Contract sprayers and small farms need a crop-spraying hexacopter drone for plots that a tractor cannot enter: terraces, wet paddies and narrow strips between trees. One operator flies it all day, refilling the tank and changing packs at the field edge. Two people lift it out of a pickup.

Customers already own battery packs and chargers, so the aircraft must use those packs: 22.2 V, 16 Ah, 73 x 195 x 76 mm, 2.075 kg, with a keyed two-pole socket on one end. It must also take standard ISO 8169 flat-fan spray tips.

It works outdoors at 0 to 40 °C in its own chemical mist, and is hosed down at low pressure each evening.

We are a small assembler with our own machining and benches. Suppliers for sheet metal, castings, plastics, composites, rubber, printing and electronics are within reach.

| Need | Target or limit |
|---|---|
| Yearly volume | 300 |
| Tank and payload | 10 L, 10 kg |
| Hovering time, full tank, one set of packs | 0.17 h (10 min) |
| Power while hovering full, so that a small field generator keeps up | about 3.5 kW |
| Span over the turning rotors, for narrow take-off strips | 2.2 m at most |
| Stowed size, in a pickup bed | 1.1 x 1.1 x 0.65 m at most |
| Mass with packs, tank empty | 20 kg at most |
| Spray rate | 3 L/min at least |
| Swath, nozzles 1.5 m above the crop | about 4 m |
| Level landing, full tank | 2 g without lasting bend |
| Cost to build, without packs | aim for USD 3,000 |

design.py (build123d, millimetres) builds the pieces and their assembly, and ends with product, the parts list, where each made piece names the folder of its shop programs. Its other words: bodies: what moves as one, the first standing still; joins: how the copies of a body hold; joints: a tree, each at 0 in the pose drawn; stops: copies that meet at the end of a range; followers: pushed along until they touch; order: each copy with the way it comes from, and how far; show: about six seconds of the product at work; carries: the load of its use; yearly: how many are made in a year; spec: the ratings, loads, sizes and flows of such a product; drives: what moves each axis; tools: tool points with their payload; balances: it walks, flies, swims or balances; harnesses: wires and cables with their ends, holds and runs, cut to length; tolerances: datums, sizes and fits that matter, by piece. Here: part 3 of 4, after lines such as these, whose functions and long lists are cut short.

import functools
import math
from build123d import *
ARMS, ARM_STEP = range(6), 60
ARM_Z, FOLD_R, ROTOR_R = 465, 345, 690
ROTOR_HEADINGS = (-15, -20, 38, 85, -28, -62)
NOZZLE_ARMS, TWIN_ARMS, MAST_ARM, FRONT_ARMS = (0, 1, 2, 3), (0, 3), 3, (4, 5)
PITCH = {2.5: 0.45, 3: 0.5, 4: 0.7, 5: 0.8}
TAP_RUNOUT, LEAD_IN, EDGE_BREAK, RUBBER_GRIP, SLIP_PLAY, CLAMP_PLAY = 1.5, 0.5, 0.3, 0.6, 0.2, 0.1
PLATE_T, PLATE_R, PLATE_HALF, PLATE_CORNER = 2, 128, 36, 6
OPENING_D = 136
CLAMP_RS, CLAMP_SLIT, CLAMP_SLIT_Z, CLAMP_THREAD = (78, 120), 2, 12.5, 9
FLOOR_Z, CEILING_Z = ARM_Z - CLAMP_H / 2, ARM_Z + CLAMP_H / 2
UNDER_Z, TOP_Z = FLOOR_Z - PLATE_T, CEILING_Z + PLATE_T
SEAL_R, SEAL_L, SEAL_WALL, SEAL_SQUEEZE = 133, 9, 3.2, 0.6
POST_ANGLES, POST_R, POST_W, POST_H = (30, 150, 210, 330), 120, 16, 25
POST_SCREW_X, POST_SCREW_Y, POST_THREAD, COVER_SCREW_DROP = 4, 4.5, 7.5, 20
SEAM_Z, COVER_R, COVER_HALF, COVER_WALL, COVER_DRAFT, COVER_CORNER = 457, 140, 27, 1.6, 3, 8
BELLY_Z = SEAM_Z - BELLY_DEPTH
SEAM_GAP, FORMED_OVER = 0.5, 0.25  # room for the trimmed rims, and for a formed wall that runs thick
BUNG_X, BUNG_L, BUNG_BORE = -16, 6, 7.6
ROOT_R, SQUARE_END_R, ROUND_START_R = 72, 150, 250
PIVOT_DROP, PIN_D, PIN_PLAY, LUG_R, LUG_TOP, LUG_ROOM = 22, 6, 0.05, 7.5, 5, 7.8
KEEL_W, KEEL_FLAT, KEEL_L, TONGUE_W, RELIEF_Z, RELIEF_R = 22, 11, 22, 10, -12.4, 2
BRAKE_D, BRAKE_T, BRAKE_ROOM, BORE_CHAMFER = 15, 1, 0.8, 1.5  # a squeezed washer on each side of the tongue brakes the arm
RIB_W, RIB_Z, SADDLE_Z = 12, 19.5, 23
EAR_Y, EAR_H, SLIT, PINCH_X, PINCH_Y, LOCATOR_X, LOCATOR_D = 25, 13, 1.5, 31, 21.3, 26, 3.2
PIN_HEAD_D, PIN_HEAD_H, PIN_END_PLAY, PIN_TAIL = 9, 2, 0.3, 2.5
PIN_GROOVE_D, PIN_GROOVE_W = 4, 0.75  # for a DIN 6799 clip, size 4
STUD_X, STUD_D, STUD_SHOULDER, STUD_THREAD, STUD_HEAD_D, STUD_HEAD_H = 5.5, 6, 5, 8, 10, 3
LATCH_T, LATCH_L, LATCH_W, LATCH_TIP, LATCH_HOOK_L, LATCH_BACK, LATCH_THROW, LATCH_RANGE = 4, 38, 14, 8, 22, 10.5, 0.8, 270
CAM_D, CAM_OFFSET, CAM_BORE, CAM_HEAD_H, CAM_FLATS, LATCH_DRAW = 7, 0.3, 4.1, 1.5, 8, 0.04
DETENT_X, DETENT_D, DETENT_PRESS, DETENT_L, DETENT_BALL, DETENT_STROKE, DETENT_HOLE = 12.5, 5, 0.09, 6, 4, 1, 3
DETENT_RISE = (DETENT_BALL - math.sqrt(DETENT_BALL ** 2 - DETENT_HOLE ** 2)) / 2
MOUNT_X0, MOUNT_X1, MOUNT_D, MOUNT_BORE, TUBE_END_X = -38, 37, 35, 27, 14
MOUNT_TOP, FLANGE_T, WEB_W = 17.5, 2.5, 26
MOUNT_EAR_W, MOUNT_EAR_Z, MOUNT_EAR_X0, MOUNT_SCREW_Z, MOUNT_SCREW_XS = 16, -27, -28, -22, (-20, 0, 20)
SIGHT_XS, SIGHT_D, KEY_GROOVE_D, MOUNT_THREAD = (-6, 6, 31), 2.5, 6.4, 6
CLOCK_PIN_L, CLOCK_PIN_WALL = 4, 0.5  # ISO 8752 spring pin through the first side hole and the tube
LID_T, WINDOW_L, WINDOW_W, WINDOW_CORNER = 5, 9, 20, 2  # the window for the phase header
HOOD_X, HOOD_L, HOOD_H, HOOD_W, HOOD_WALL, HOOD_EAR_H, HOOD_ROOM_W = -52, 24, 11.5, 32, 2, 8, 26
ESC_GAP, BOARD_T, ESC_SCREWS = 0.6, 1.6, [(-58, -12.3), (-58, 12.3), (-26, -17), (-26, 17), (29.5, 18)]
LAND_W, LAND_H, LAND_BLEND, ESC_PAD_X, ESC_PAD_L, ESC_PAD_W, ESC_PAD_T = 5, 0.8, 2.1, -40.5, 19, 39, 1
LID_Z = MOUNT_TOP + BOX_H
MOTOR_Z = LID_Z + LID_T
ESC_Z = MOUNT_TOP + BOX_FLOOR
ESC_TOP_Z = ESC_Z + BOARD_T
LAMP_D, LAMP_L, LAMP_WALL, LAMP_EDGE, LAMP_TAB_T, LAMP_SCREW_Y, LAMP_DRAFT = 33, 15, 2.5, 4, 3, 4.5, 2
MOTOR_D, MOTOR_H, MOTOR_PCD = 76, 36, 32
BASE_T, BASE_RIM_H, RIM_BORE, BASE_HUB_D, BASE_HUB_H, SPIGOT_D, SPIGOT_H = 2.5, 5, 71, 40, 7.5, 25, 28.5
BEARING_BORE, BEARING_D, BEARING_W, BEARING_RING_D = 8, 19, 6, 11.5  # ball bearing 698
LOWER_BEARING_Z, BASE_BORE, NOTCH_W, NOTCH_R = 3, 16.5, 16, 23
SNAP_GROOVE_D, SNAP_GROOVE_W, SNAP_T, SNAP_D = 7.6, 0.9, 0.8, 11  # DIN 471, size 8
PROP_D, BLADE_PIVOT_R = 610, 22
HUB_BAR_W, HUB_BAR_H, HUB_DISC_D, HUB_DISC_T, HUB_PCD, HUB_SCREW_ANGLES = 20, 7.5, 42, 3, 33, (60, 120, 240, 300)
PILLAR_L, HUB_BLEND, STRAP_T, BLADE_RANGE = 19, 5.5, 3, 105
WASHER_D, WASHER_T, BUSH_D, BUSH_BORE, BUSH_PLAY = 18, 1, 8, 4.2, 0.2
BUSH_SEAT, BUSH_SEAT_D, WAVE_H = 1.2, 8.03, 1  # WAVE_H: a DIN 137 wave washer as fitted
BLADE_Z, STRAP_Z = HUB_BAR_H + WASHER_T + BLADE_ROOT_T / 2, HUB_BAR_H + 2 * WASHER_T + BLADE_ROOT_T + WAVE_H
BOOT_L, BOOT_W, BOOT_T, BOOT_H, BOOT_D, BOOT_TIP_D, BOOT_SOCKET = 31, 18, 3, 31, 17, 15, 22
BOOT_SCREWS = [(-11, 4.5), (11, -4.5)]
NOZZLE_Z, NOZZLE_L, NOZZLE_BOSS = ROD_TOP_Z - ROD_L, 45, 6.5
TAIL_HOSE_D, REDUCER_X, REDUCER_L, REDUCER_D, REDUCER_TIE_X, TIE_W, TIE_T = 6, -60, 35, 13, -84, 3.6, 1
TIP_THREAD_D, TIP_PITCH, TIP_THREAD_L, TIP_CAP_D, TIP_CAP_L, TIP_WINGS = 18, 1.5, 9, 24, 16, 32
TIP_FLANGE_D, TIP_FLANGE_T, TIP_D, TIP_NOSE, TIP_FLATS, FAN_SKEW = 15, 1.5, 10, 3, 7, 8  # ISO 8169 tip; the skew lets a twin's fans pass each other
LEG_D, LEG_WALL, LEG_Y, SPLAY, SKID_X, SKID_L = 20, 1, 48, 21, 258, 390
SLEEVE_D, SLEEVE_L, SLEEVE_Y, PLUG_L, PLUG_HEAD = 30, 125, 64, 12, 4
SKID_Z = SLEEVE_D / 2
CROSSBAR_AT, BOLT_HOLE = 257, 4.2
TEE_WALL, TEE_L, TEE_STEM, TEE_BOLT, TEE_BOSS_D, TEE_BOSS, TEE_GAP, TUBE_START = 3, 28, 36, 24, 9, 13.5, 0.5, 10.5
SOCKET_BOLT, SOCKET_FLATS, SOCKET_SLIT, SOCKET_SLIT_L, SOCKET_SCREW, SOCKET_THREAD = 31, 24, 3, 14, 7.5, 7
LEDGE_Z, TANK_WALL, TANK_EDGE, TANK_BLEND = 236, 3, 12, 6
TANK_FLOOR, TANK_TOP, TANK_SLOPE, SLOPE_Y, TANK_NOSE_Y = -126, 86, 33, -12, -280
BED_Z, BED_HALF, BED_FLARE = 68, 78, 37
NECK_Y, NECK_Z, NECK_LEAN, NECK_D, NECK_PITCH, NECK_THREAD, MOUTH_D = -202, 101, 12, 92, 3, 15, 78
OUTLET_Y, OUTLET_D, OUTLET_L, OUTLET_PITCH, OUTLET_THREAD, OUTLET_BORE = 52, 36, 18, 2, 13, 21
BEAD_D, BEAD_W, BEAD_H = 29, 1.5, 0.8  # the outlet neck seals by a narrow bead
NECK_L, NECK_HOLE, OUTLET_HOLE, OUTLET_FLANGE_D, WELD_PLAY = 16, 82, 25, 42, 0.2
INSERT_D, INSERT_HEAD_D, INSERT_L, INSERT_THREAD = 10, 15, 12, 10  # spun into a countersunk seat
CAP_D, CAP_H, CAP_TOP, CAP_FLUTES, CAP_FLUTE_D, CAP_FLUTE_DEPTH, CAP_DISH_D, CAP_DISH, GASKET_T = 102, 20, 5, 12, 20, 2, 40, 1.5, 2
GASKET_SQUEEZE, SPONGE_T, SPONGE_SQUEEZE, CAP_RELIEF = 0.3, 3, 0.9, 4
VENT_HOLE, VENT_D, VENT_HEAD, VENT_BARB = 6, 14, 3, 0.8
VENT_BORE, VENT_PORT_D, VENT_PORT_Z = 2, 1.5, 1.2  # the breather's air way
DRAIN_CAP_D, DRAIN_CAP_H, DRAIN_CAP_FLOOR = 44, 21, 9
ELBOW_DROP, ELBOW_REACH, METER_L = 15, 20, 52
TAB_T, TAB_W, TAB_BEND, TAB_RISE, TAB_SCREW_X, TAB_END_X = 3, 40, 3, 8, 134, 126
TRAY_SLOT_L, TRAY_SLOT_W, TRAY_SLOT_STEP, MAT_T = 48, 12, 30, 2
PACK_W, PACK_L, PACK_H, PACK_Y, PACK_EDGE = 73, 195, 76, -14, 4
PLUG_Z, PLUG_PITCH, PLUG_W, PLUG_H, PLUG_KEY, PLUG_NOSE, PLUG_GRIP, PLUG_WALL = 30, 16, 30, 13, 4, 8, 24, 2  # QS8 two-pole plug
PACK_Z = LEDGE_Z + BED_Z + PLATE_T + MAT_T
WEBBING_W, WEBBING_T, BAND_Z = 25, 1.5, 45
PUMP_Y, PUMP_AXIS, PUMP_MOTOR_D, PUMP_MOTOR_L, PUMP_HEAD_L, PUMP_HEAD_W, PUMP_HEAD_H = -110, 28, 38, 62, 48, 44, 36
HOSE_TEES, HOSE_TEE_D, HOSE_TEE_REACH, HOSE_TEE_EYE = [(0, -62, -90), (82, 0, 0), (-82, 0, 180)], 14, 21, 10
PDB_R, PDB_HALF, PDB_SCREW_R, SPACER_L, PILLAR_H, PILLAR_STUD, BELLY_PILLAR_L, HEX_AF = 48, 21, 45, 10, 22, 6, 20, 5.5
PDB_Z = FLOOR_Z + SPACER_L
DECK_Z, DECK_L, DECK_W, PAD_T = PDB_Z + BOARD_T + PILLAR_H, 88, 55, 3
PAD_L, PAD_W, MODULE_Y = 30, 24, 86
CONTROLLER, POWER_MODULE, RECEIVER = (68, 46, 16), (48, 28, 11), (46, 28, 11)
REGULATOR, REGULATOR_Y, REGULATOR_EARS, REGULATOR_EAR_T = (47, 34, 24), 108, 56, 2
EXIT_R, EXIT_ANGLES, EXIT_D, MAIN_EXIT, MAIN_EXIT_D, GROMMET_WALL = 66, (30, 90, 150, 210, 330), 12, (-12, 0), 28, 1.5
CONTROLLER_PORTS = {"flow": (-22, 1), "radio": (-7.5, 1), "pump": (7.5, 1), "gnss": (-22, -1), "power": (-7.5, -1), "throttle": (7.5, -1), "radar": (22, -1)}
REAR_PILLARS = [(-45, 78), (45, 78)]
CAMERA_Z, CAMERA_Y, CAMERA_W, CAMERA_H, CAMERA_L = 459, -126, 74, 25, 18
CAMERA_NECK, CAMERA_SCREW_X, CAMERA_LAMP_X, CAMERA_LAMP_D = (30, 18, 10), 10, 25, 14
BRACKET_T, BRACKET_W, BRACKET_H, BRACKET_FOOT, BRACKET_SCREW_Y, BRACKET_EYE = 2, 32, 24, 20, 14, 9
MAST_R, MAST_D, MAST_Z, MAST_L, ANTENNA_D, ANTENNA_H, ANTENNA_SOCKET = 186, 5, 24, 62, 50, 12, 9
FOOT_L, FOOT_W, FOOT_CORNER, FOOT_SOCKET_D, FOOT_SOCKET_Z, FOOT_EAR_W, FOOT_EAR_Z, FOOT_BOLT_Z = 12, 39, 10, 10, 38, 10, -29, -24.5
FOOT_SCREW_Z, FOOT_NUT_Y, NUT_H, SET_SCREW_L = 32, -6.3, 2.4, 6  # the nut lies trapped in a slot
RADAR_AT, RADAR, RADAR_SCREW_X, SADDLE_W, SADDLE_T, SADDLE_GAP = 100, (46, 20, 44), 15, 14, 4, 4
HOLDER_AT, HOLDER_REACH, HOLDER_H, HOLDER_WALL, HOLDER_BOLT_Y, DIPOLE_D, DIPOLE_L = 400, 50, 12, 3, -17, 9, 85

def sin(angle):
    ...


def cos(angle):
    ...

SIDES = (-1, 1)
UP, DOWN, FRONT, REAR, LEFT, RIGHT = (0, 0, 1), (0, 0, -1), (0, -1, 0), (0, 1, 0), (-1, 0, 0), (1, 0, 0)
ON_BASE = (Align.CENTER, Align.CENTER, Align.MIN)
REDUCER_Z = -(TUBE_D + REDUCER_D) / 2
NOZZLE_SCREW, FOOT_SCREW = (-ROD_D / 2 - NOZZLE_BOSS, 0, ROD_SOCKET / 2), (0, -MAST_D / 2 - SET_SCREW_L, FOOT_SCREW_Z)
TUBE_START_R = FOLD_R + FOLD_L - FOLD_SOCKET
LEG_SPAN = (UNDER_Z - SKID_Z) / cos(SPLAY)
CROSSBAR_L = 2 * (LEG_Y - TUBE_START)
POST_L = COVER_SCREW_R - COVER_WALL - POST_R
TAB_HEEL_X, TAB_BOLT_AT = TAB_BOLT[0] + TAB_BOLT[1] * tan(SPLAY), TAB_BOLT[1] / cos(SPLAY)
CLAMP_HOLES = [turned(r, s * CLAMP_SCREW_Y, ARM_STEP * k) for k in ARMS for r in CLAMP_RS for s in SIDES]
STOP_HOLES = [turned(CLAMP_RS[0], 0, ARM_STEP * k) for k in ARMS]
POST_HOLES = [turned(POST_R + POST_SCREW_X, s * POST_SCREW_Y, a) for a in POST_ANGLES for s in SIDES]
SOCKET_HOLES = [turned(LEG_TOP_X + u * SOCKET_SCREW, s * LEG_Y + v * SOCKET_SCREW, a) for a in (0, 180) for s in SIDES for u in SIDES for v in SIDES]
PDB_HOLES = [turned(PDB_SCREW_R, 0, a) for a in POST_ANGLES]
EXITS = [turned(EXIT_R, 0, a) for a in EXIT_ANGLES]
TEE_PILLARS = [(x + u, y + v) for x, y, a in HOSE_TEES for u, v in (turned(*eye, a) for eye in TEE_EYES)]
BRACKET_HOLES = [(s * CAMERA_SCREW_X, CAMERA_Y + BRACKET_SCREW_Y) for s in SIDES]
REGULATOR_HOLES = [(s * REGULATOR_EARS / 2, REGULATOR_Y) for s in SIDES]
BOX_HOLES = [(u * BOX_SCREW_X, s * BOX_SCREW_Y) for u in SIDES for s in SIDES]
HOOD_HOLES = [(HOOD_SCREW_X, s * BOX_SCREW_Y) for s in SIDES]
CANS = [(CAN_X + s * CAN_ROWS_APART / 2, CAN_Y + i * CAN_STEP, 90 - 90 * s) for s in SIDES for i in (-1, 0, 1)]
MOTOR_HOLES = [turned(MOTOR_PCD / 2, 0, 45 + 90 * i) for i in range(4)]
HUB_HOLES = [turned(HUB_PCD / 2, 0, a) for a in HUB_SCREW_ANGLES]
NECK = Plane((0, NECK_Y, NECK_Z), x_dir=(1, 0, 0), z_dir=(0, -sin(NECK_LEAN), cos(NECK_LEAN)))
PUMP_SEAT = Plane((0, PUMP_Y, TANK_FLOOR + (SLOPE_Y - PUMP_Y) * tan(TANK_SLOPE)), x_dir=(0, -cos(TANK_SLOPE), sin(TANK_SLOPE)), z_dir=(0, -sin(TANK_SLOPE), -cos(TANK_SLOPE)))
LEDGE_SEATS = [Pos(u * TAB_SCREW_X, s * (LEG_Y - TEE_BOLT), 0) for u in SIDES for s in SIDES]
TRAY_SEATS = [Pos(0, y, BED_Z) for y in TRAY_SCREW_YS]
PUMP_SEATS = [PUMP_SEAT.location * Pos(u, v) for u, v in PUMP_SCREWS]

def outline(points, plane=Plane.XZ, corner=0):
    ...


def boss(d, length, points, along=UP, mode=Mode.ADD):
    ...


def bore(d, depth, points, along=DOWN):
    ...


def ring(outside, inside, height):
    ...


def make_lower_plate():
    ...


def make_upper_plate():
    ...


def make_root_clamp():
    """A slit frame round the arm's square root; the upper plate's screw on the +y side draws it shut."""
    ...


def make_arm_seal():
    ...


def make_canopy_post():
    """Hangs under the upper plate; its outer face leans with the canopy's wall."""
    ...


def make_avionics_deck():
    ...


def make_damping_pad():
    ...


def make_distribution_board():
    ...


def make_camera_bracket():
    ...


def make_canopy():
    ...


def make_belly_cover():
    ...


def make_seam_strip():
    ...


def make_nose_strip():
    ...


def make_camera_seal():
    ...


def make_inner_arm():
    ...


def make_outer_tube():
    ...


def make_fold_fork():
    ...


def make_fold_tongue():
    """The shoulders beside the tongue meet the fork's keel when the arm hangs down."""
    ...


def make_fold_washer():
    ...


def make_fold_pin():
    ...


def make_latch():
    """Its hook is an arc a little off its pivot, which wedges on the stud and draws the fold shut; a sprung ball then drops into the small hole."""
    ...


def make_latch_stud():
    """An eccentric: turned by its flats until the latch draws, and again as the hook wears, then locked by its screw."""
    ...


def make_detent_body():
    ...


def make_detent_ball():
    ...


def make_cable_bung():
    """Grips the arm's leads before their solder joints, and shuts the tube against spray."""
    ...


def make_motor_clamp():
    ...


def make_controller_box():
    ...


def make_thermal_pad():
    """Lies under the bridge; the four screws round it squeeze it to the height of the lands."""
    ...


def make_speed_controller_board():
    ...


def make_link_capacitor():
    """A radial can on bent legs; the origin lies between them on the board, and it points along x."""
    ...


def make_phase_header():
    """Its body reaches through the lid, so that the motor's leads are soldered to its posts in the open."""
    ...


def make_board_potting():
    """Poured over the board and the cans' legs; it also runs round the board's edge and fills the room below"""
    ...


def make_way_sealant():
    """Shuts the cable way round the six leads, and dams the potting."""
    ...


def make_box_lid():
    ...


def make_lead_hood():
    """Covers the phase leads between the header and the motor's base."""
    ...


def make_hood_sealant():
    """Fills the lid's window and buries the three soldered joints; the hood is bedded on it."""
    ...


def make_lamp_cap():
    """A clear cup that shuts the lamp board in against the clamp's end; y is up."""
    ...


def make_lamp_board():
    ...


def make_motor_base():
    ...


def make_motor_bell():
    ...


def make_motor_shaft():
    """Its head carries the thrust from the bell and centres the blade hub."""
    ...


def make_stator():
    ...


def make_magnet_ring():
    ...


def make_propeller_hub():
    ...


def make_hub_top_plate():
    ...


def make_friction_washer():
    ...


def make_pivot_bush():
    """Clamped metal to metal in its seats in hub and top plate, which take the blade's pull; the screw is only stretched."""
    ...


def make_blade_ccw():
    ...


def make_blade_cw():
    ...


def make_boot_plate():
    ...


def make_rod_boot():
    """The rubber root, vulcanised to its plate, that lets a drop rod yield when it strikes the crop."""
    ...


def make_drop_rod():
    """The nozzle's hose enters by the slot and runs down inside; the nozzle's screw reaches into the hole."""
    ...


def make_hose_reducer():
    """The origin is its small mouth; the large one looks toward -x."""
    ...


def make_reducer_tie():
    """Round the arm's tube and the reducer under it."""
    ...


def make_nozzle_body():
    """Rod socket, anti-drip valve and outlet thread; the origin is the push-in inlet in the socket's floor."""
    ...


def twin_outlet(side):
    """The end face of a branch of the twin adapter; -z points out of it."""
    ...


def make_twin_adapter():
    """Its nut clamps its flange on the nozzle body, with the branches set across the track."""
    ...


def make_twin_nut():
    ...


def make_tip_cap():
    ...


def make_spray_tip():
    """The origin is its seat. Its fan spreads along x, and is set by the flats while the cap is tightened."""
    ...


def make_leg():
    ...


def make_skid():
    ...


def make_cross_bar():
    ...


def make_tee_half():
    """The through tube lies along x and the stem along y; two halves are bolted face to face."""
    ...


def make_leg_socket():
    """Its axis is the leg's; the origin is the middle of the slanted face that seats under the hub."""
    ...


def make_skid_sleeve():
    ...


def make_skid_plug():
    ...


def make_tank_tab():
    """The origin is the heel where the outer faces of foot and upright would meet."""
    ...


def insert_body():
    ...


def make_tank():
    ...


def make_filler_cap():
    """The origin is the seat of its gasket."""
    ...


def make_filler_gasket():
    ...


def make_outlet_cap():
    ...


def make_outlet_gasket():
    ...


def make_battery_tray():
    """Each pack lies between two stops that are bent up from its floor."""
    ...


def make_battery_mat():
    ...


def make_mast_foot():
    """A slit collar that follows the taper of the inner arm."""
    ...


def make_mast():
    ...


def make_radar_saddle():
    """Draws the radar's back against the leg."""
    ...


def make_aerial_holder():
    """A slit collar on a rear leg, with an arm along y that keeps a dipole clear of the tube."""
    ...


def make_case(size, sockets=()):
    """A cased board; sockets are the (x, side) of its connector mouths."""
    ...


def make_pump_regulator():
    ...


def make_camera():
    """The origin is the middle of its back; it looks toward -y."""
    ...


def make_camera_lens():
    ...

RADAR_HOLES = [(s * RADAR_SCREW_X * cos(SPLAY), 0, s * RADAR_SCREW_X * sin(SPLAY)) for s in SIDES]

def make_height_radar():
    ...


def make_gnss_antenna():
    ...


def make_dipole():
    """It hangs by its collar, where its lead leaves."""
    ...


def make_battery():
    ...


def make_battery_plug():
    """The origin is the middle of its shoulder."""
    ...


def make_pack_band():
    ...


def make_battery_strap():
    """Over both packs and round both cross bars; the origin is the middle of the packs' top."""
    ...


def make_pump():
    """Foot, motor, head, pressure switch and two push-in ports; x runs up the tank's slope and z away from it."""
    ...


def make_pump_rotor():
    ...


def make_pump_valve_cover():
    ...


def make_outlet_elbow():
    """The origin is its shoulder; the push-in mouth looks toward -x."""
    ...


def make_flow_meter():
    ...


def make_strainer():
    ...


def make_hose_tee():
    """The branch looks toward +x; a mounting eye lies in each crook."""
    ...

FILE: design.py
def make_vent_valve():
    """Air comes in by two ports in the rim of its head and goes down the stem."""
    with BuildPart() as vent:
        Cylinder(VENT_D / 2, VENT_HEAD, align=ON_BASE)
        fillet(vent.edges().sort_by(Axis.Z)[-1], VENT_HEAD / 2)
        boss(VENT_HOLE + RUBBER_GRIP, CAP_TOP - CAP_DISH, [(0, 0, 0)], DOWN)
        with Locations((0, 0, -CAP_TOP)):
            Cone(VENT_HOLE / 2 - LEAD_IN, VENT_HOLE / 2 + VENT_BARB, CAP_DISH, align=ON_BASE)
        bore(VENT_BORE, CAP_TOP + VENT_HEAD, [(0, 0, VENT_PORT_Z + VENT_BORE / 2)])
        bore(VENT_PORT_D, VENT_D, [(-VENT_D / 2, 0, VENT_PORT_Z)], RIGHT)
    return vent.part


def make_filler_neck():
    """The origin is the middle of its rim."""
    with BuildPart() as neck:
        boss(NECK_D, NECK_L, [(0, 0, 0)], DOWN)
        boss(NECK_HOLE - WELD_PLAY, NECK_L + TANK_WALL, [(0, 0, 0)], DOWN)
        bore(MOUTH_D, NECK_L + TANK_WALL, [(0, 0, 0)])
    return neck.part


def make_outlet_neck():
    """The origin is the middle of its welded face."""
    with BuildPart() as neck:
        boss(OUTLET_D, OUTLET_L - BEAD_H, [(0, 0, 0)], DOWN)
        boss(OUTLET_FLANGE_D, TANK_WALL, [(0, 0, 0)], DOWN)
        boss(OUTLET_HOLE - WELD_PLAY, TANK_WALL, [(0, 0, 0)])
        boss(BEAD_D + BEAD_W, OUTLET_L, [(0, 0, 0)], DOWN)
        bore(BEAD_D - BEAD_W, BEAD_H, [(0, 0, -OUTLET_L)], UP)
        bore(OUTLET_BORE, OUTLET_L + TANK_WALL, [(0, 0, TANK_WALL)])
    return neck.part


def make_tank_insert():
    with BuildPart() as insert:
        add(insert_body())
        bore(5, INSERT_THREAD, [(0, 0, 0)])
    return insert.part


def make_grommet(hole, panel):
    r, lip = hole / 2, GROMMET_WALL
    with BuildPart() as grommet:
        revolve(outline([(r - lip, -lip), (r + lip, -lip), (r + lip, 0), (r, 0), (r, panel), (r + lip, panel), (r + lip, panel + lip), (r - lip, panel + lip)]), Axis.Z)
    return grommet.part


# ---- Standard parts
def make_screw(standard, d, length):
    head, high, key = {("ISO4762", 2.5): (4.5, 2.5, 2), ("ISO4762", 3): (5.5, 3, 2.5), ("ISO4762", 4): (7, 4, 3), ("ISO7380", 3): (5.7, 1.65, 2),
                       ("ISO7380", 4): (7.6, 2.2, 2.5), ("ISO7380", 5): (9.5, 2.75, 3), ("ISO10642", 4): (8.96, 0, 2.5)}[standard, d]
    r = head / 2
    crown = {"ISO4762": [(d / 2, 0), (r, 0), (r, 0.9 * high), (0.9 * r, high)],
             "ISO7380": [(d / 2, 0), (r, 0), (r, 0.15 * high), (0.9 * r, 0.4 * high), (0.45 * r, high)],
             "ISO10642": [(d / 2, d / 2 - r), (r, 0)]}[standard]
    with BuildPart() as screw:
        revolve(outline([(0, -length), (d / 2, -length), *crown, (0, high)]), Axis.Z)
        with BuildSketch(Plane.XY.offset(high)):
            RegularPolygon(key / 2, 6, major_radius=False)
        extrude(amount=-key / 2, mode=Mode.SUBTRACT)
    return screw.part


def make_shoulder_screw():
    with BuildPart() as screw:
        boss(5, STUD_THREAD, [(0, 0, 0)], DOWN)
        boss(STUD_D - PIN_PLAY, STUD_SHOULDER, [(0, 0, 0)])
        boss(STUD_HEAD_D, STUD_HEAD_H, [(0, 0, STUD_SHOULDER)])
        with BuildSketch(Plane.XY.offset(STUD_SHOULDER + STUD_HEAD_H)):
            RegularPolygon(1.5, 6, major_radius=False)
        extrude(amount=-2, mode=Mode.SUBTRACT)
    return screw.part


def make_set_screw():
    with BuildPart() as screw:
        boss(3, SET_SCREW_L, [(0, 0, 0)], DOWN)
        with BuildSketch():
            RegularPolygon(0.75, 6, major_radius=False)
        extrude(amount=-2, mode=Mode.SUBTRACT)
    return screw.part


def make_lock_nut(d):
    flats, body, high = {3: (5.5, 2.4, 4), 4: (7, 3.2, 5)}[d]
    with BuildPart() as nut:
        with BuildSketch():
            RegularPolygon(flats / 2, 6, major_radius=False)
        extrude(amount=body)
        Cylinder(0.44 * flats, high, align=ON_BASE)
        bore(d, high, [(0, 0, high)])
    return nut.part


def make_hex_pillar(length, stud=0):
    with BuildPart() as pillar:
        with BuildSketch():
            RegularPolygon(HEX_AF / 2, 6, major_radius=False)
        extrude(amount=length)
        bore(3, length - stud, [(0, 0, length)])
        if stud:
            boss(3, stud, [(0, 0, 0)], DOWN)
    return pillar.part


def make_clip(outside, groove, thick, mouth):
    with BuildPart() as clip:
        add(ring(outside, groove, thick))
        Box(outside, mouth, thick, align=(Align.MIN, Align.CENTER, Align.MIN), mode=Mode.SUBTRACT)
    return clip.part


# ---- Where the copies stand
def facing(point, way, x_dir=None):
    return Plane(point, x_dir=x_dir, z_dir=way).location


ARM = [Pos(0, 0, ARM_Z) * Rot(0, 0, ARM_STEP * k) for k in ARMS]
FOLD = [a * Pos(FOLD_R, 0, 0) for a in ARM]
UNIT = [a * Pos(ROTOR_R, 0, 0) for a in ARM]
LAMP = [u * facing((MOUNT_X1, 0, 0), (1, 0, 0), (0, 1, 0)) for u in UNIT]
MOTOR = [u * Pos(0, 0, MOTOR_Z) for u in UNIT]
ROTOR = [MOTOR[k] * Rot(0, 0, ROTOR_HEADINGS[k] - ARM_STEP * k) for k in ARMS]
PROP = [r * Pos(0, 0, MOTOR_H) for r in ROTOR]
PIVOT = [p * Rot(0, 0, a) * Pos(BLADE_PIVOT_R, 0, 0) for p in PROP for a in (0, 180)]
BEARING_ZS = (LOWER_BEARING_Z, SPIGOT_H - BEARING_W)
NOZZLE_END = [UNIT[k] * Pos(0, 0, NOZZLE_Z - NOZZLE_L) for k in NOZZLE_ARMS]
TIP = [(k, NOZZLE_END[k] * place) for k in NOZZLE_ARMS for place in ([twin_outlet(s) for s in SIDES] if k in TWIN_ARMS else [Location()])]
FAN = [p * Rot(0, 0, FAN_SKEW - ARM_STEP * k) for k, p in TIP]  # every fan lies across the track
POST = [Rot(0, 0, a) * Pos(POST_R, 0, CEILING_Z) for a in POST_ANGLES]
COVER_SCREW = [p * facing((POST_L, 0, -COVER_SCREW_DROP), (cos(COVER_DRAFT), 0, sin(COVER_DRAFT))) * Pos(0, 0, COVER_WALL + FORMED_OVER) for p in POST]
GEAR = [Rot(0, 0, a) * Pos(SKID_X, 0, SKID_Z) * Rot(0, -SPLAY, 0) for a in (0, 180)]
LEG = [(g * Pos(0, s * LEG_Y, 0), s) for g in GEAR for s in SIDES]
RIGHT_FRONT, RIGHT_REAR, LEFT_REAR, LEFT_FRONT = range(4)
TEE_BOLTS = [leg * Pos(0, 0, z) for leg, _ in LEG for z in (0, TEE_BOLT)]
TAB_BOLTS = [leg * Pos(0, y, CROSSBAR_AT) for leg, s in LEG for y in (0, -s * TEE_BOLT)]
TEE_HALVES = [leg * facing((0, 0, z), (f, 0, 0), along) for leg, s in LEG for f in SIDES for z, along in ((0, (0, f, 0)), (CROSSBAR_AT, (0, 0, s * f)))]
TANK = Pos(0, 0, LEDGE_Z)
CAP = TANK * NECK.location * Pos(0, 0, SPONGE_T - SPONGE_SQUEEZE)
OUTLET = TANK * Pos(0, OUTLET_Y, TANK_FLOOR - OUTLET_L - GASKET_T + GASKET_SQUEEZE)
METER = OUTLET * Pos(-ELBOW_REACH, 0, -DRAIN_CAP_FLOOR - ELBOW_DROP)
PUMP = TANK * PUMP_SEAT.location
TANK_SEATS = [TANK * seat for seat in LEDGE_SEATS + TRAY_SEATS + PUMP_SEATS]
HOSE_TEE = [Pos(x, y, BELLY_Z - HOSE_TEE_D / 2) * Rot(0, 0, a) for x, y, a in HOSE_TEES]
CAMERA = Pos(0, CAMERA_Y, CAMERA_Z)
CAMERA_FACE = CAMERA * facing((0, 3 - CAMERA_NECK[2] - CAMERA_L, 0), (0, -1, 0), (1, 0, 0))
MAST = ARM[MAST_ARM] * Pos(MAST_R, 0, 0)
SADDLE = LEG[RIGHT_FRONT][0] * Pos(0, 0, RADAR_AT)
RADAR_PLACE = SADDLE * Pos(0, -LEG_D / 2, 0) * Rot(0, SPLAY, 0)
HOLDER = [LEG[i][0] * Pos(0, 0, HOLDER_AT) * Rot(0, 0, a) for i, a in ((RIGHT_REAR, 0), (LEFT_REAR, 180))]
PACK_PLUG = [Pos(s * PACK_W / 2, PACK_Y + PACK_L / 2 + PLUG_NOSE, PACK_Z + PLUG_Z) for s in SIDES]
PADS = [Pos(0, 0, DECK_Z + PLATE_T), Pos(0, -MODULE_Y, TOP_Z), Pos(0, MODULE_Y, TOP_Z)]
FLIP = Rot(180, 0, 0)

if __name__ == "__main__":
    root_clamp, arm_seal, canopy_post, damping_pad = make_root_clamp(), make_arm_seal(), make_canopy_post(), make_damping_pad()
    inner_arm, outer_tube, fold_fork, fold_tongue = make_inner_arm(), make_outer_tube(), make_fold_fork(), make_fold_tongue()
    fold_pin, fold_washer, latch, latch_stud, shoulder_screw = make_fold_pin(), make_fold_washer(), make_latch(), make_latch_stud(), make_shoulder_screw()
    detent_body, detent_ball, clock_pin = make_detent_body(), make_detent_ball(), ring(SIGHT_D, SIGHT_D - 2 * CLOCK_PIN_WALL, CLOCK_PIN_L)
    link_capacitor, phase_header = make_link_capacitor(), make_phase_header()
    board_potting, way_sealant, hood_sealant = make_board_potting(), make_way_sealant(), make_hood_sealant()
    seam_strip, nose_strip, twin_nut, tip_cap = make_seam_strip(), make_nose_strip(), make_twin_nut(), make_tip_cap()
    aerial_holder, dipole, battery_plug, blade_spring = make_aerial_holder(), make_dipole(), make_battery_plug(), ring(16, 8.4, 0.5)
    motor_clamp, controller_box, thermal_pad, box_lid = make_motor_clamp(), make_controller_box(), make_thermal_pad(), make_box_lid()
    speed_controller_board, lead_hood, lamp_cap, lamp_board = make_speed_controller_board(), make_lead_hood(), make_lamp_cap(), make_lamp_board()
    motor_base, motor_bell, motor_shaft, stator, magnet_ring = make_motor_base(), make_motor_bell(), make_motor_shaft(), make_stator(), make_magnet_ring()
    inner_ring, outer_ring = ring(BEARING_RING_D, BEARING_BORE, BEARING_W), ring(BEARING_D, BEARING_RING_D + 0.6, BEARING_W)
    propeller_hub, hub_top_plate, friction_washer, pivot_bush = make_propeller_hub(), make_hub_top_plate(), make_friction_washer(), make_pivot_bush()
    blade_cw, blade_ccw = make_blade_cw(), make_blade_ccw()
    rod_boot, drop_rod, nozzle_body, twin_adapter, spray_tip = make_rod_boot(), make_drop_rod(), make_nozzle_body(), make_twin_adapter(), make_spray_tip()
    boot_plate, hose_reducer, reducer_tie, cable_bung, set_screw = make_boot_plate(), make_hose_reducer(), make_reducer_tie(), make_cable_bung(), make_set_screw()
    leg_tube, skid, cross_bar, tee_half, leg_socket = make_leg(), make_skid(), make_cross_bar(), make_tee_half(), make_leg_socket()
    skid_sleeve, skid_plug, tank_tab, tank_insert = make_skid_sleeve(), make_skid_plug(), make_tank_tab(), make_tank_insert()
    battery, hose_tee, camera_lens, valve_cover = make_battery(), make_hose_tee(), make_camera_lens(), make_pump_valve_cover()
    plate_grommet, belly_grommet = make_grommet(EXIT_D, PLATE_T), make_grommet(EXIT_D, COVER_WALL)
    board_spacer, deck_pillar, belly_pillar = make_hex_pillar(SPACER_L), make_hex_pillar(PILLAR_H, PILLAR_STUD), make_hex_pillar(BELLY_PILLAR_L)

    pin_clip, snap_ring, wave_washer = make_clip(9, PIN_GROOVE_D, 0.7, 3.3), make_clip(SNAP_D, SNAP_GROOVE_D, SNAP_T, 1.5), ring(12, 6.4, 0.5)
    m3x6, m3x8, m3x10, m3x16, m3x20 = (make_screw("ISO7380", 3, length) for length in (6, 8, 10, 16, 20))
    cap_m3x8, cap_m3x12, cap_m3x20, cap_m3x22, cap_m3x30 = (make_screw("ISO4762", 3, length) for length in (8, 12, 20, 22, 30))
    m4x16, m4x30, m4x35, m4x40 = (make_screw("ISO7380", 4, length) for length in (16, 30, 35, 40))
    cap_m25x4, cap_m4x20 = make_screw("ISO4762", 2.5, 4), make_screw("ISO4762", 4, 20)
    sunk_m4x12, m5x10 = make_screw("ISO10642", 4, 12), make_screw("ISO7380", 5, 10)
    m3_nut, m4_nut = make_lock_nut(3), make_lock_nut(4)
    assembly = Compound(children=[
        Pos(0, 0, UNDER_Z) * make_lower_plate(),  # Lower plate-1
        Pos(0, 0, CEILING_Z) * make_upper_plate(),  # Upper plate-1
        Pos(0, 0, CEILING_Z) * make_grommet(OPENING_D, PLATE_T),  # Edge trim-1
        *[a * Pos(r, 0, 0) * root_clamp for a in ARM for r in CLAMP_RS],  # Root clamp
        *[Pos(x, y, UNDER_Z) * FLIP * m3x10 for x, y in CLAMP_HOLES],  # Lower clamp screw
        *[Pos(x, y, TOP_Z) * m3x10 for x, y in CLAMP_HOLES[::2]],  # Upper clamp screw
        *[Pos(x, y, TOP_Z) * m3x16 for x, y in CLAMP_HOLES[1::2]],  # Root pinch screw
        *[Pos(x, y, TOP_Z) * m3x8 for x, y in STOP_HOLES],  # Arm stop screw
        *[p * canopy_post for p in POST],  # Canopy post
        *[Pos(x, y, TOP_Z) * m3x8 for x, y in POST_HOLES],  # Post screw
        Pos(0, 0, SEAM_Z) * make_canopy(),  # Canopy-1
        *[p * m3x8 for p in COVER_SCREW],  # Canopy screw
        Pos(0, 0, SEAM_Z) * make_belly_cover(),  # Belly cover-1
        *[Pos(0, 0, SEAM_Z) * Rot(0, 0, ARM_STEP * k) * seam_strip for k in ARMS if k != FRONT_ARMS[0]],  # Seam strip
        *[Pos(0, 0, SEAM_Z) * Rot(0, 0, ARM_STEP * k) * Rot(a, 0, 0) * nose_strip for k, a in zip(FRONT_ARMS, (0, 180))],  # Nose strip
        *[Pos(x, y, UNDER_Z - BELLY_PILLAR_L) * belly_pillar for x, y in TEE_PILLARS + REAR_PILLARS],  # Belly pillar
        *[Pos(x, y, FLOOR_Z) * m3x8 for x, y in TEE_PILLARS + REAR_PILLARS],  # Pillar screw
        *[Pos(x, y, BELLY_Z) * FLIP * m3x8 for x, y in REAR_PILLARS],  # Belly screw
        *[p * hose_tee for p in HOSE_TEE],  # Hose tee
        *[Pos(x, y, BELLY_Z - HOSE_TEE_D) * FLIP * m3x20 for x, y in TEE_PILLARS],  # Hose tee screw
        *[Pos(x, y, UNDER_Z) * plate_grommet for x, y in EXITS],  # Plate grommet
        *[Pos(x, y, BELLY_Z) * belly_grommet for x, y in EXITS],  # Belly grommet
        Pos(*MAIN_EXIT, UNDER_Z) * make_grommet(MAIN_EXIT_D, PLATE_T),  # Main plate grommet-1
        Pos(*MAIN_EXIT, BELLY_Z) * make_grommet(MAIN_EXIT_D, COVER_WALL),  # Main belly grommet-1
        *[Pos(x, y, FLOOR_Z) * board_spacer for x, y in PDB_HOLES],  # Board spacer
        *[Pos(x, y, UNDER_Z) * FLIP * m3x6 for x, y in PDB_HOLES],  # Spacer screw
        Pos(0, 0, PDB_Z) * make_distribution_board(),  # Distribution board-1
        *[Pos(x, y, PDB_Z + BOARD_T) * deck_pillar for x, y in PDB_HOLES],  # Deck pillar
        Pos(0, 0, DECK_Z) * make_avionics_deck(),  # Avionics deck-1
        *[Pos(x, y, DECK_Z + PLATE_T) * m3x8 for x, y in PDB_HOLES],  # Deck screw
        *[p * damping_pad for p in PADS],  # Damping pad
        PADS[0] * Pos(0, 0, PAD_T) * make_case(CONTROLLER, CONTROLLER_PORTS.values()),  # Flight controller-1
        PADS[1] * Pos(0, 0, PAD_T) * make_case(POWER_MODULE),  # Power module-1
        PADS[2] * Pos(0, 0, PAD_T) * make_case(RECEIVER),  # Receiver-1
        Pos(0, REGULATOR_Y, FLOOR_Z) * make_pump_regulator(),  # Pump regulator-1
        *[Pos(x, y, FLOOR_Z + PLATE_T) * m3x10 for x, y in REGULATOR_HOLES + BRACKET_HOLES],  # Floor screw
        *[Pos(x, y, UNDER_Z) * FLIP * m3_nut for x, y in REGULATOR_HOLES + BRACKET_HOLES],  # Floor nut
        Pos(0, CAMERA_Y, FLOOR_Z) * make_camera_bracket(),  # Camera bracket-1
        CAMERA * make_camera(),  # Camera-1
        CAMERA * facing((0, -CAMERA_NECK[2], 0), REAR, RIGHT) * make_camera_seal(),  # Camera seal-1
        CAMERA_FACE * camera_lens,  # Camera lens-1
        *[CAMERA_FACE * Pos(s * CAMERA_LAMP_X, 0, 0) * camera_lens for s in SIDES],  # Camera lamp
        *[CAMERA * facing((s * CAMERA_SCREW_X, BRACKET_T, 0), (0, 1, 0)) * m3x8 for s in SIDES],  # Camera screw
        *[a * Pos(ROOT_R, 0, 0) * inner_arm for a in ARM],  # Inner arm
        *[a * facing((SEAL_R, 0, 0), (1, 0, 0), (0, 1, 0)) * arm_seal for a in ARM],  # Arm seal
        *[f * fold_fork for f in FOLD],  # Fold fork
        *[f * fold_tongue for f in FOLD],  # Fold tongue
        *[f * facing((0, s * (TONGUE_W + BRAKE_ROOM - BRAKE_T) / 2, -PIVOT_DROP), (0, s, 0)) * fold_washer for f in FOLD for s in SIDES],  # Fold washer
        *[f * facing((0, -KEEL_W / 2, -PIVOT_DROP), (0, 1, 0)) * fold_pin for f in FOLD],  # Fold pin
        *[f * facing((0, KEEL_W / 2 + PIN_END_PLAY, -PIVOT_DROP), (0, 1, 0), UP) * pin_clip for f in FOLD],  # Pin clip
        *[f * Pos(-PINCH_X, PINCH_Y, EAR_H / 2) * cap_m3x12 for f in FOLD],  # Fork pinch screw
        *[f * Pos(PINCH_X, PINCH_Y, EAR_H / 2) * cap_m3x12 for f in FOLD],  # Tongue pinch screw
        *[f * Pos(-LOCATOR_X, 0, RIB_Z) * m3x6 for f in FOLD],  # Fork locating screw
        *[f * Pos(LOCATOR_X, 0, RIB_Z) * m3x6 for f in FOLD],  # Tongue locating screw
        *[f * Pos(-STUD_X, 0, SADDLE_Z) * latch for f in FOLD],  # Latch
        *[f * Pos(-STUD_X, 0, SADDLE_Z + LATCH_T) * wave_washer for f in FOLD],  # Latch wave washer
        *[f * Pos(-STUD_X, 0, SADDLE_Z) * shoulder_screw for f in FOLD],  # Latch pivot screw
        *[f * Pos(STUD_X, -CAM_OFFSET, SADDLE_Z) * latch_stud for f in FOLD],  # Latch stud
        *[f * Pos(STUD_X, 0, SADDLE_Z + STUD_SHOULDER + CAM_HEAD_H) * m4x16 for f in FOLD],  # Stud screw
        *[f * Pos(DETENT_X, 0, SADDLE_Z) * detent_body for f in FOLD],  # Detent body
        *[f * Pos(DETENT_X, 0, SADDLE_Z + DETENT_RISE - DETENT_BALL / 2) * detent_ball for f in FOLD],  # Detent ball
        *[a * Pos(TUBE_START_R, 0, 0) * outer_tube for a in ARM],  # Outer tube
        *[u * facing((BUNG_X - BUNG_L / 2, 0, 0), RIGHT) * cable_bung for u in UNIT],  # Cable bung
        *[u * motor_clamp for u in UNIT],  # Motor clamp
        *[u * facing((SIGHT_XS[0], MOUNT_D / 2, 0), FRONT) * clock_pin for u in UNIT],  # Clamp pin
        *[u * facing((x, MOUNT_EAR_W / 2, MOUNT_SCREW_Z), (0, 1, 0)) * m3x16 for u in UNIT for x in MOUNT_SCREW_XS],  # Mount pinch screw
        *[u * Pos(0, 0, MOUNT_TOP) * controller_box for u in UNIT],  # Controller box
        *[u * Pos(ESC_PAD_X, 0, ESC_Z - LAND_H) * thermal_pad for u in UNIT],  # Thermal pad
        *[u * Pos(0, 0, ESC_Z) * speed_controller_board for u in UNIT],  # Speed controller board
        *[u * Pos(x, y, ESC_TOP_Z) * Rot(0, 0, a) * link_capacitor for u in UNIT for x, y, a in CANS],  # Link capacitor
        *[u * Pos(0, 0, ESC_TOP_Z) * phase_header for u in UNIT],  # Phase header
        *[u * Pos(x, y, ESC_TOP_Z) * cap_m25x4 for u in UNIT for x, y in ESC_SCREWS],  # Board screw
        *[u * Pos(0, 0, MOUNT_TOP) * way_sealant for u in UNIT],  # Way sealant
        *[u * Pos(0, 0, ESC_TOP_Z) * board_potting for u in UNIT],  # Board potting
        *[u * Pos(0, 0, LID_Z) * box_lid for u in UNIT],  # Box lid
        *[u * Pos(x, y, MOUNT_TOP - FLANGE_T) * FLIP * cap_m3x22 for u in UNIT for x, y in BOX_HOLES],  # Box screw
        *[m * hood_sealant for m in MOTOR],  # Hood sealant
        *[u * Pos(HOOD_X, 0, MOTOR_Z) * lead_hood for u in UNIT],  # Lead hood
        *[u * Pos(x, y, MOTOR_Z + HOOD_EAR_H) * cap_m3x20 for u in UNIT for x, y in HOOD_HOLES],  # Hood screw
        *[p * lamp_board for p in LAMP],  # Lamp board
        *[p * lamp_cap for p in LAMP],  # Lamp cap
        *[p * Pos(s * LAMP_SCREW_Y, MOUNT_SCREW_Z, LAMP_TAB_T) * m3x8 for p in LAMP for s in SIDES],  # Lamp screw
        *[m * motor_base for m in MOTOR],  # Motor base
        *[m * Pos(x, y, -LID_T) * FLIP * sunk_m4x12 for m in MOTOR for x, y in MOTOR_HOLES],  # Motor screw
        *[m * Pos(0, 0, BASE_HUB_H) * stator for m in MOTOR],  # Stator
        *[m * Pos(0, 0, z) * outer_ring for m in MOTOR for z in BEARING_ZS],  # Bearing outer ring
        *[m * Pos(0, 0, z) * inner_ring for m in MOTOR for z in BEARING_ZS],  # Bearing inner ring
        *[r * motor_shaft for r in ROTOR],  # Motor shaft
        *[r * Pos(0, 0, LOWER_BEARING_Z - SNAP_GROOVE_W) * snap_ring for r in ROTOR],  # Snap ring
        *[r * motor_bell for r in ROTOR],  # Motor bell
        *[r * magnet_ring for r in ROTOR],  # Magnet ring
        *[p * propeller_hub for p in PROP],  # Propeller hub
        *[p * Pos(x, y, HUB_DISC_T) * cap_m3x8 for p in PROP for x, y in HUB_HOLES],  # Hub screw
        *[p * Pos(0, 0, HUB_BAR_H - BUSH_SEAT) * pivot_bush for p in PIVOT],  # Pivot bush
        *[p * Pos(0, 0, z) * friction_washer for p in PIVOT for z in (HUB_BAR_H, STRAP_Z - WAVE_H - WASHER_T)],  # Friction washer
        *[p * Pos(0, 0, STRAP_Z - WAVE_H) * blade_spring for p in PIVOT],  # Blade wave washer
        *[p * Pos(0, 0, BLADE_Z) * blade_cw for k in ARMS[1::2] for p in PIVOT[2 * k:2 * k + 2]],  # Blade CW
        *[p * Pos(0, 0, BLADE_Z) * blade_ccw for k in ARMS[::2] for p in PIVOT[2 * k:2 * k + 2]],  # Blade CCW
        *[p * Pos(0, 0, STRAP_Z) * hub_top_plate for p in PROP],  # Hub top plate
        *[p * Pos(0, 0, STRAP_Z + STRAP_T) * cap_m4x20 for p in PIVOT],  # Pivot screw
        *[UNIT[k] * Pos(0, 0, MOUNT_EAR_Z - BOOT_T) * boot_plate for k in NOZZLE_ARMS],  # Boot plate
        *[UNIT[k] * Pos(0, 0, MOUNT_EAR_Z - BOOT_T) * rod_boot for k in NOZZLE_ARMS],  # Rod boot
        *[UNIT[k] * Pos(x, y, MOUNT_EAR_Z - BOOT_T) * FLIP * m3x8 for k in NOZZLE_ARMS for x, y in BOOT_SCREWS],  # Boot screw
        *[UNIT[k] * Pos(0, 0, NOZZLE_Z) * drop_rod for k in NOZZLE_ARMS],  # Drop rod
        *[UNIT[k] * Pos(0, 0, NOZZLE_Z) * nozzle_body for k in NOZZLE_ARMS],  # Nozzle body
        *[UNIT[k] * Pos(0, 0, NOZZLE_Z) * facing(NOZZLE_SCREW, LEFT) * m3x8 for k in NOZZLE_ARMS],  # Nozzle locating screw
        *[UNIT[k] * Pos(REDUCER_X, 0, REDUCER_Z) * hose_reducer for k in NOZZLE_ARMS],  # Hose reducer
        *[UNIT[k] * Pos(REDUCER_TIE_X, 0, 0) * reducer_tie for k in NOZZLE_ARMS],  # Reducer tie
        *[NOZZLE_END[k] * twin_adapter for k in TWIN_ARMS],  # Twin adapter
        *[NOZZLE_END[k] * twin_nut for k in TWIN_ARMS],  # Twin nut
        *[p * spray_tip for p in FAN],  # Spray tip
        *[p * tip_cap for _, p in TIP],  # Tip cap
        MAST * make_mast_foot(),  # Mast foot-1
        MAST * facing((0, FOOT_EAR_W / 2, FOOT_BOLT_Z), (0, 1, 0)) * m3x16,  # Mast pinch screw-1
        MAST * facing((0, -FOOT_EAR_W / 2, FOOT_BOLT_Z), (0, -1, 0)) * m3_nut,  # Mast nut-1
        MAST * Pos(0, 0, MAST_Z) * make_mast(),  # Mast-1
        MAST * facing((0, FOOT_NUT_Y, FOOT_SCREW_Z), REAR, UP) * make_hex_pillar(NUT_H),  # Mast socket nut-1
        MAST * facing(FOOT_SCREW, FRONT) * set_screw,  # Mast set screw-1
        MAST * Pos(0, 0, MAST_Z + MAST_L) * make_gnss_antenna(),  # GNSS antenna-1
        *[leg * Pos(0, 0, LEG_SPAN) * leg_socket for leg, _ in LEG],  # Leg socket
        *[Pos(x, y, FLOOR_Z) * m3x8 for x, y in SOCKET_HOLES],  # Socket screw
        *[leg * Pos(0, 0, TUBE_START) * leg_tube for leg, _ in LEG],  # Leg
        *[leg * facing((0, s * SOCKET_FLATS / 2, LEG_SPAN - SOCKET_BOLT), (0, s, 0)) * m4x30 for leg, s in LEG],  # Leg bolt
        *[leg * facing((0, -s * SOCKET_FLATS / 2, LEG_SPAN - SOCKET_BOLT), (0, -s, 0)) * m4_nut for leg, s in LEG],  # Leg nut
        *[g * Pos(0, -SKID_L / 2, 0) * Rot(-90, 0, 0) * skid for g in GEAR],  # Skid
        *[g * Pos(0, -CROSSBAR_L / 2, CROSSBAR_AT) * Rot(-90, 0, 0) * cross_bar for g in GEAR],  # Cross bar
        *[p * tee_half for p in TEE_HALVES],  # Tee half
        *[p * facing((TEE_BOSS, 0, 0), RIGHT) * m4x35 for p in TEE_BOLTS],  # Tee bolt
        *[p * facing((TEE_BOSS, 0, 0), RIGHT) * m4x40 for p in TAB_BOLTS],  # Tab bolt
        *[p * facing((-TEE_BOSS, 0, 0), LEFT) * m4_nut for p in TEE_BOLTS],  # Tee nut
        *[p * facing((-TEE_BOSS - TAB_T, 0, 0), LEFT) * m4_nut for p in TAB_BOLTS],  # Tab nut
        *[g * facing((0, s * SLEEVE_Y, 0), (0, s, 0)) * skid_sleeve for g in GEAR for s in SIDES],  # Skid sleeve
        *[g * facing((0, s * SKID_L / 2, 0), (0, s, 0)) * skid_plug for g in GEAR for s in SIDES],  # Skid plug
        *[TANK * Rot(0, 0, a) * Pos(TAB_HEEL_X, s * (LEG_Y - TEE_BOLT / 2), 0) * tank_tab for a in (0, 180) for s in SIDES],  # Tank tab
        RADAR_PLACE * make_height_radar(),  # Height radar-1
        SADDLE * make_radar_saddle(),  # Radar saddle-1
        *[SADDLE * facing((s * RADAR_SCREW_X, LEG_D / 2 + SADDLE_T, 0), (0, 1, 0)) * cap_m3x30 for s in SIDES],  # Radar screw
        *[p * aerial_holder for p in HOLDER],  # Aerial holder
        *[p * facing((s * FOOT_EAR_W / 2, HOLDER_BOLT_Y, 0), (s, 0, 0)) * m3x16 for p, s in zip(HOLDER, (1, -1))],  # Holder screw
        *[p * facing((s * FOOT_EAR_W / 2, HOLDER_BOLT_Y, 0), (s, 0, 0)) * m3_nut for p, s in zip(HOLDER, SIDES)],  # Holder nut
        *[p * Pos(0, HOLDER_REACH, HOLDER_H / 2) * dipole for p in HOLDER],  # Dipole
        TANK * make_tank(),  # Tank-1
        *[p * tank_insert for p in TANK_SEATS],  # Tank insert
        *[p * Pos(0, 0, TAB_T if i < len(LEDGE_SEATS) else PLATE_T) * m5x10 for i, p in enumerate(TANK_SEATS)],  # Tank screw
        TANK * NECK.location * make_filler_neck(),  # Filler neck-1
        TANK * Pos(0, OUTLET_Y, TANK_FLOOR) * make_outlet_neck(),  # Outlet neck-1
        CAP * make_filler_cap(),  # Filler cap-1
        CAP * Pos(0, 0, -SPONGE_T) * make_filler_gasket(),  # Filler gasket-1
        CAP * Pos(0, 0, CAP_TOP - CAP_DISH) * make_vent_valve(),  # Vent valve-1
        OUTLET * make_outlet_cap(),  # Outlet cap-1
        OUTLET * make_outlet_gasket(),  # Outlet gasket-1
        OUTLET * make_strainer(),  # Strainer-1
        OUTLET * Pos(0, 0, -DRAIN_CAP_FLOOR) * make_outlet_elbow(),  # Outlet elbow-1
        METER * make_flow_meter(),  # Flow meter-1
        PUMP * make_pump(),  # Pump-1
        PUMP * Pos(0, 0, PUMP_AXIS) * make_pump_rotor(),  # Pump rotor-1
        *[PUMP * facing((PUMP_HEAD_L / 2, 0, PUMP_AXIS + s * PUMP_HEAD_H / 2), (0, 0, s), (1, 0, 0)) * valve_cover for s in SIDES],  # Pump valve cover
        TANK * Pos(0, 0, BED_Z) * make_battery_tray(),  # Battery tray-1
        Pos(0, PACK_Y, PACK_Z - MAT_T) * make_battery_mat(),  # Battery mat-1
        *[Pos(s * PACK_W / 2, PACK_Y, PACK_Z) * battery for s in SIDES],  # Battery
        *[p * battery_plug for p in PACK_PLUG],  # Battery plug
        Pos(0, PACK_Y, PACK_Z + BAND_Z) * make_pack_band(),  # Pack band-1
        Pos(0, 0, PACK_Z + PACK_H) * make_battery_strap(),  # Battery strap-1
    ])


# ---- The product
def of(piece, k=0, each=1):
    """The copies of a piece on arm or leg k, which has so many of them."""
    return [f"{piece}-{k * each + i + 1}" for i in range(each)]


def one(piece, k):
    return f"{piece}-{k + 1}"


def spot(place, x=0, y=0, z=0):
    return [round(v, 3) for v in (place * Pos(x, y, z)).position]


def way(place, x=0, y=0, z=0):
    return [round(v, 6) for v in ((place * Pos(x, y, z)).position - place.position).normalized()]


def made(folder, material, finish, **more):
    return {"folder": folder, "material": material, "finish": finish, **more}


def bought(name, finish, grams, **more):
    return {"bought": name, "finish": finish, "grams": grams, **more}


def standard(name):
    return {"bought": name, "finish": "stainless steel"}


def thread(male, d, pitch, start, end):
    return {"male": male, "d": d, "pitch": pitch, "from": list(start), "to": list(end)}


def blades(k):
    return of("Blade CW" if k % 2 else "Blade CCW", k // 2, 2)


ALU, SHEET_ALU, STAINLESS, NYLON, EPDM = "aluminium 6061-T6", "aluminium 5052-H32", "stainless steel 303", "PA6-GF30", "rubber EPDM"
LAMINATE = "aluminium 7075-T6"
WRAPPED_TUBE = ALU
MOULDED_TUBE = "aluminium A356"
CARBON_NYLON = NYLON
SILVER, ANODISED, CARBON, BLACK, BLUE, RUBBER = "aluminium", "black anodised", "#1f2126 paint", "black plastic", "#0b5fd6 plastic", "black rubber"
MOTOR_KIT = "frameless outrunner motor 6220, 24 slots, 28 magnets, 180 rpm/V, 44.4 V, 1600 W, sensorless"
PUMP_UNIT = "diaphragm pump 12 V 60 W, 3.5 L/min, 0.35 MPa, brushed motor with suppression capacitors"
CAMERA_UNIT = "FPV camera with two LED lamps, 5 V 3 W"
TIP_NUT = thread(False, TIP_THREAD_D, TIP_PITCH, (0, 0, TIP_THREAD_L), (0, 0, 0))
DETENT_UNIT = "press-in ball plunger 5 x 6, stainless, 8 to 15 N"
TWIN_UNIT = "twin nozzle adapter with swivel nut"
SEALANT = "neutral-cure silicone sealant"

PIECES = {
    "Lower plate": made("lower_plate", LAMINATE, CARBON),
    "Upper plate": made("upper_plate", LAMINATE, CARBON),
    "Avionics deck": made("avionics_deck", LAMINATE, CARBON),
    "Battery tray": made("battery_tray", SHEET_ALU, CARBON),
    "Root clamp": made("root_clamp", ALU, ANODISED),
    "Canopy post": made("canopy_post", ALU, ANODISED),
    "Canopy": made("canopy", "ASA", BLUE),
    "Belly cover": made("belly_cover", "ASA", BLUE),
    "Distribution board": made("distribution_board", "FR4", BLACK),
    "Speed controller board": made("speed_controller_board", "FR4", "green plastic"),
    "Lamp board": made("lamp_board", "FR4", "white plastic"),
    "Damping pad": made("damping_pad", "foam", "grey foam"),
    "Camera bracket": made("camera_bracket", SHEET_ALU, ANODISED),
    "Inner arm": made("inner_arm", MOULDED_TUBE, CARBON),
    "Arm seal": made("arm_seal", EPDM, RUBBER),
    "Fold fork": made("fold_fork", ALU, ANODISED),
    "Fold tongue": made("fold_tongue", ALU, ANODISED),
    "Fold pin": made("fold_pin", STAINLESS, "stainless steel"),
    "Latch": made("latch", "aluminium 7075-T6", ANODISED),
    "Outer tube": made("outer_tube", WRAPPED_TUBE, CARBON),
    "Motor clamp": made("motor_clamp", ALU, SILVER),
    "Controller box": made("controller_box", ALU, SILVER),
    "Thermal pad": made("thermal_pad", "silicone", "grey rubber"),  # a filled gap pad of 3 W/m K
    "Box lid": made("box_lid", ALU, SILVER),
    "Lead hood": made("lead_hood", ALU, SILVER),
    "Lamp cap": made("lamp_cap", "PC", "clear"),
    "Motor base": made("motor_base", ALU, SILVER),
    "Motor shaft": made("motor_shaft", STAINLESS, "stainless steel"),
    "Motor bell": made("motor_bell", ALU, SILVER),
    "Propeller hub": made("propeller_hub", ALU, SILVER),
    "Hub top plate": made("hub_top_plate", "aluminium 7075-T6", SILVER),
    "Pivot bush": made("pivot_bush", STAINLESS, "stainless steel"),
    "Friction washer": made("friction_washer", "acetal (POM)", BLACK),
    "Blade CW": made("blade_cw", CARBON_NYLON, "#2c303a plastic"),
    "Blade CCW": made("blade_ccw", CARBON_NYLON, "#2c303a plastic"),
    "Cable bung": made("cable_bung", EPDM, RUBBER),
    "Boot plate": made("boot_plate", SHEET_ALU, ANODISED),
    "Rod boot": made("rod_boot", EPDM, RUBBER),
    "Drop rod": made("drop_rod", WRAPPED_TUBE, CARBON),
    "Mast foot": made("mast_foot", "PA12", BLACK),
    "Mast": made("mast", ALU, ANODISED),
    "Leg socket": made("leg_socket", ALU, ANODISED),
    "Leg": made("leg", WRAPPED_TUBE, CARBON),
    "Skid": made("skid", WRAPPED_TUBE, CARBON),
    "Cross bar": made("cross_bar", WRAPPED_TUBE, CARBON),
    "Tee half": made("tee_half", NYLON, BLACK),
    "Skid sleeve": made("skid_sleeve", EPDM, RUBBER),
    "Tank tab": made("tank_tab", SHEET_ALU, ANODISED),
    "Tank": made("tank", "HDPE", "#eeeae4 plastic"),  # a UV-stabilised grade
    "Filler cap": made("filler_cap", "HDPE", BLACK, threads=[thread(False, NECK_D, NECK_PITCH, (0, 0, CAP_TOP - CAP_H), (0, 0, -CAP_RELIEF))]),
    "Filler gasket": made("filler_gasket", "foam", "black foam"),  # closed-cell EPDM sponge
    "Outlet cap": made("outlet_cap", "HDPE", "#eeeae4 plastic", threads=[thread(False, OUTLET_D, OUTLET_PITCH, (0, 0, DRAIN_CAP_H - DRAIN_CAP_FLOOR), (0, 0, CAP_RELIEF))]),
    "Outlet gasket": made("outlet_gasket", EPDM, RUBBER),
    "Radar saddle": made("radar_saddle", "PA12", BLACK),
    "Battery mat": made("battery_mat", "foam", "black foam"),
    "Latch stud": made("latch_stud", STAINLESS, "stainless steel"),
    "Fold washer": made("fold_washer", "rubber PU", RUBBER),
    "Camera seal": made("camera_seal", EPDM, RUBBER),
    "Aerial holder": made("aerial_holder", "PA12", BLACK),
    "Stator": bought(MOTOR_KIT, "copper", 250),
    "Magnet ring": bought(MOTOR_KIT, "blackened steel", 185),
    "Bearing outer ring": {"bought": "BEARING 698"},
    "Bearing inner ring": {"bought": "BEARING 698"},
    "Snap ring": bought("DIN 471 circlip 8 x 0.8", "stainless steel", 0.2, material="stainless spring steel 301", flexible=True),
    "Pin clip": {**standard("DIN6799 4"), "flexible": True},
    "Latch wave washer": standard("DIN137 M6"),  # waved 1.6 high and pressed to 1 under the screw's head; drawn flat
    "Blade wave washer": standard("DIN137 M8"),  # likewise pressed to 1 under the top plate; drawn flat
    "Latch pivot screw": bought("low-head shoulder screw 6 x 5, M5, thread lock", "stainless steel", 3.8, material="stainless steel 304", threads=[thread(True, 5, PITCH[5], (0, 0, 0), (0, 0, -STUD_THREAD))]),
    "Detent body": bought(DETENT_UNIT, "stainless steel", 0.5, material=STAINLESS),
    "Detent ball": bought(DETENT_UNIT, "stainless steel", 0.3, material="stainless steel 420"),

    "Clamp pin": bought("ISO 8752 spring pin 2.5 x 4", "stainless steel", 0.1, material="stainless spring steel 301"),
    "Link capacitor": bought("polymer capacitor 120 uF 80 V, 8 x 20, 3 A ripple", "aluminium", 1.5),
    "Phase header": bought("power pin header, 3 tinned copper pins of 3.2 at 5 mm, 80 A", BLACK, 6.8),  # one motor's phases: 20 A hovering, 38 A at peak torque
    "Board potting": bought("two-part silicone potting compound", RUBBER, 28, material="silicone"),
    "Way sealant": bought(SEALANT, RUBBER, 1, material="silicone"),
    "Hood sealant": bought(SEALANT, RUBBER, 4, material="silicone"),
    "Seam strip": bought("self-adhesive EPDM strip 7 x 1.5, 104 long", RUBBER, 1.3, material=EPDM),
    "Nose strip": bought("self-adhesive EPDM strip 7 x 1.5, 34 long", RUBBER, 0.4, material=EPDM),
    "Dipole": bought("2.4 GHz sleeve dipole with U.FL lead", BLACK, 8),
    "Battery plug": bought("QS8 anti-spark plug, two poles, keyed, 110 A", BLACK, 30),
    "Flight controller": bought("flight controller with gyros and barometer, 5 V 4 W", "dark grey paint", 85),
    "Power module": bought("power module 20-60 V to 5 V 3 A", "dark grey paint", 40),
    "Receiver": bought("2.4 GHz control and video receiver, 5 V 1 W", BLACK, 25),
    "Pump regulator": bought("pump regulator 15-60 V to 12 V 6 A, potted", BLACK, 72),
    "GNSS antenna": bought("GNSS antenna with compass, 5 V 0.5 W", "white plastic", 35),
    "Height radar": bought("24 GHz radar altimeter, 5 V 1.5 W", "#33322e plastic", 60, threads=[thread(False, 3, PITCH[3], p, (p[0], -8, p[2])) for p in RADAR_HOLES]),
    "Camera": bought(CAMERA_UNIT, BLACK, 50, threads=[thread(False, 3, PITCH[3], (s * CAMERA_SCREW_X, 0, 0), (s * CAMERA_SCREW_X, -8, 0)) for s in SIDES]),
    "Camera lens": bought(CAMERA_UNIT, "#0a0d14 plastic", 1),
    "Camera lamp": bought(CAMERA_UNIT, "chrome", 1),
    "Battery": bought("LiPo battery 6S 22.2 V 16 Ah, with protection, thermistor and a keyed QS8 socket", "#161618 plastic", 2075),
    "Pack band": bought("hook-and-loop band 25 x 750", "#5c4f48 fabric", 12, material="fabric"),
    "Battery strap": bought("hook-and-loop strap 23 x 800", "black fabric", 14, material="fabric"),
    "Pump": bought(PUMP_UNIT, BLACK, 230),
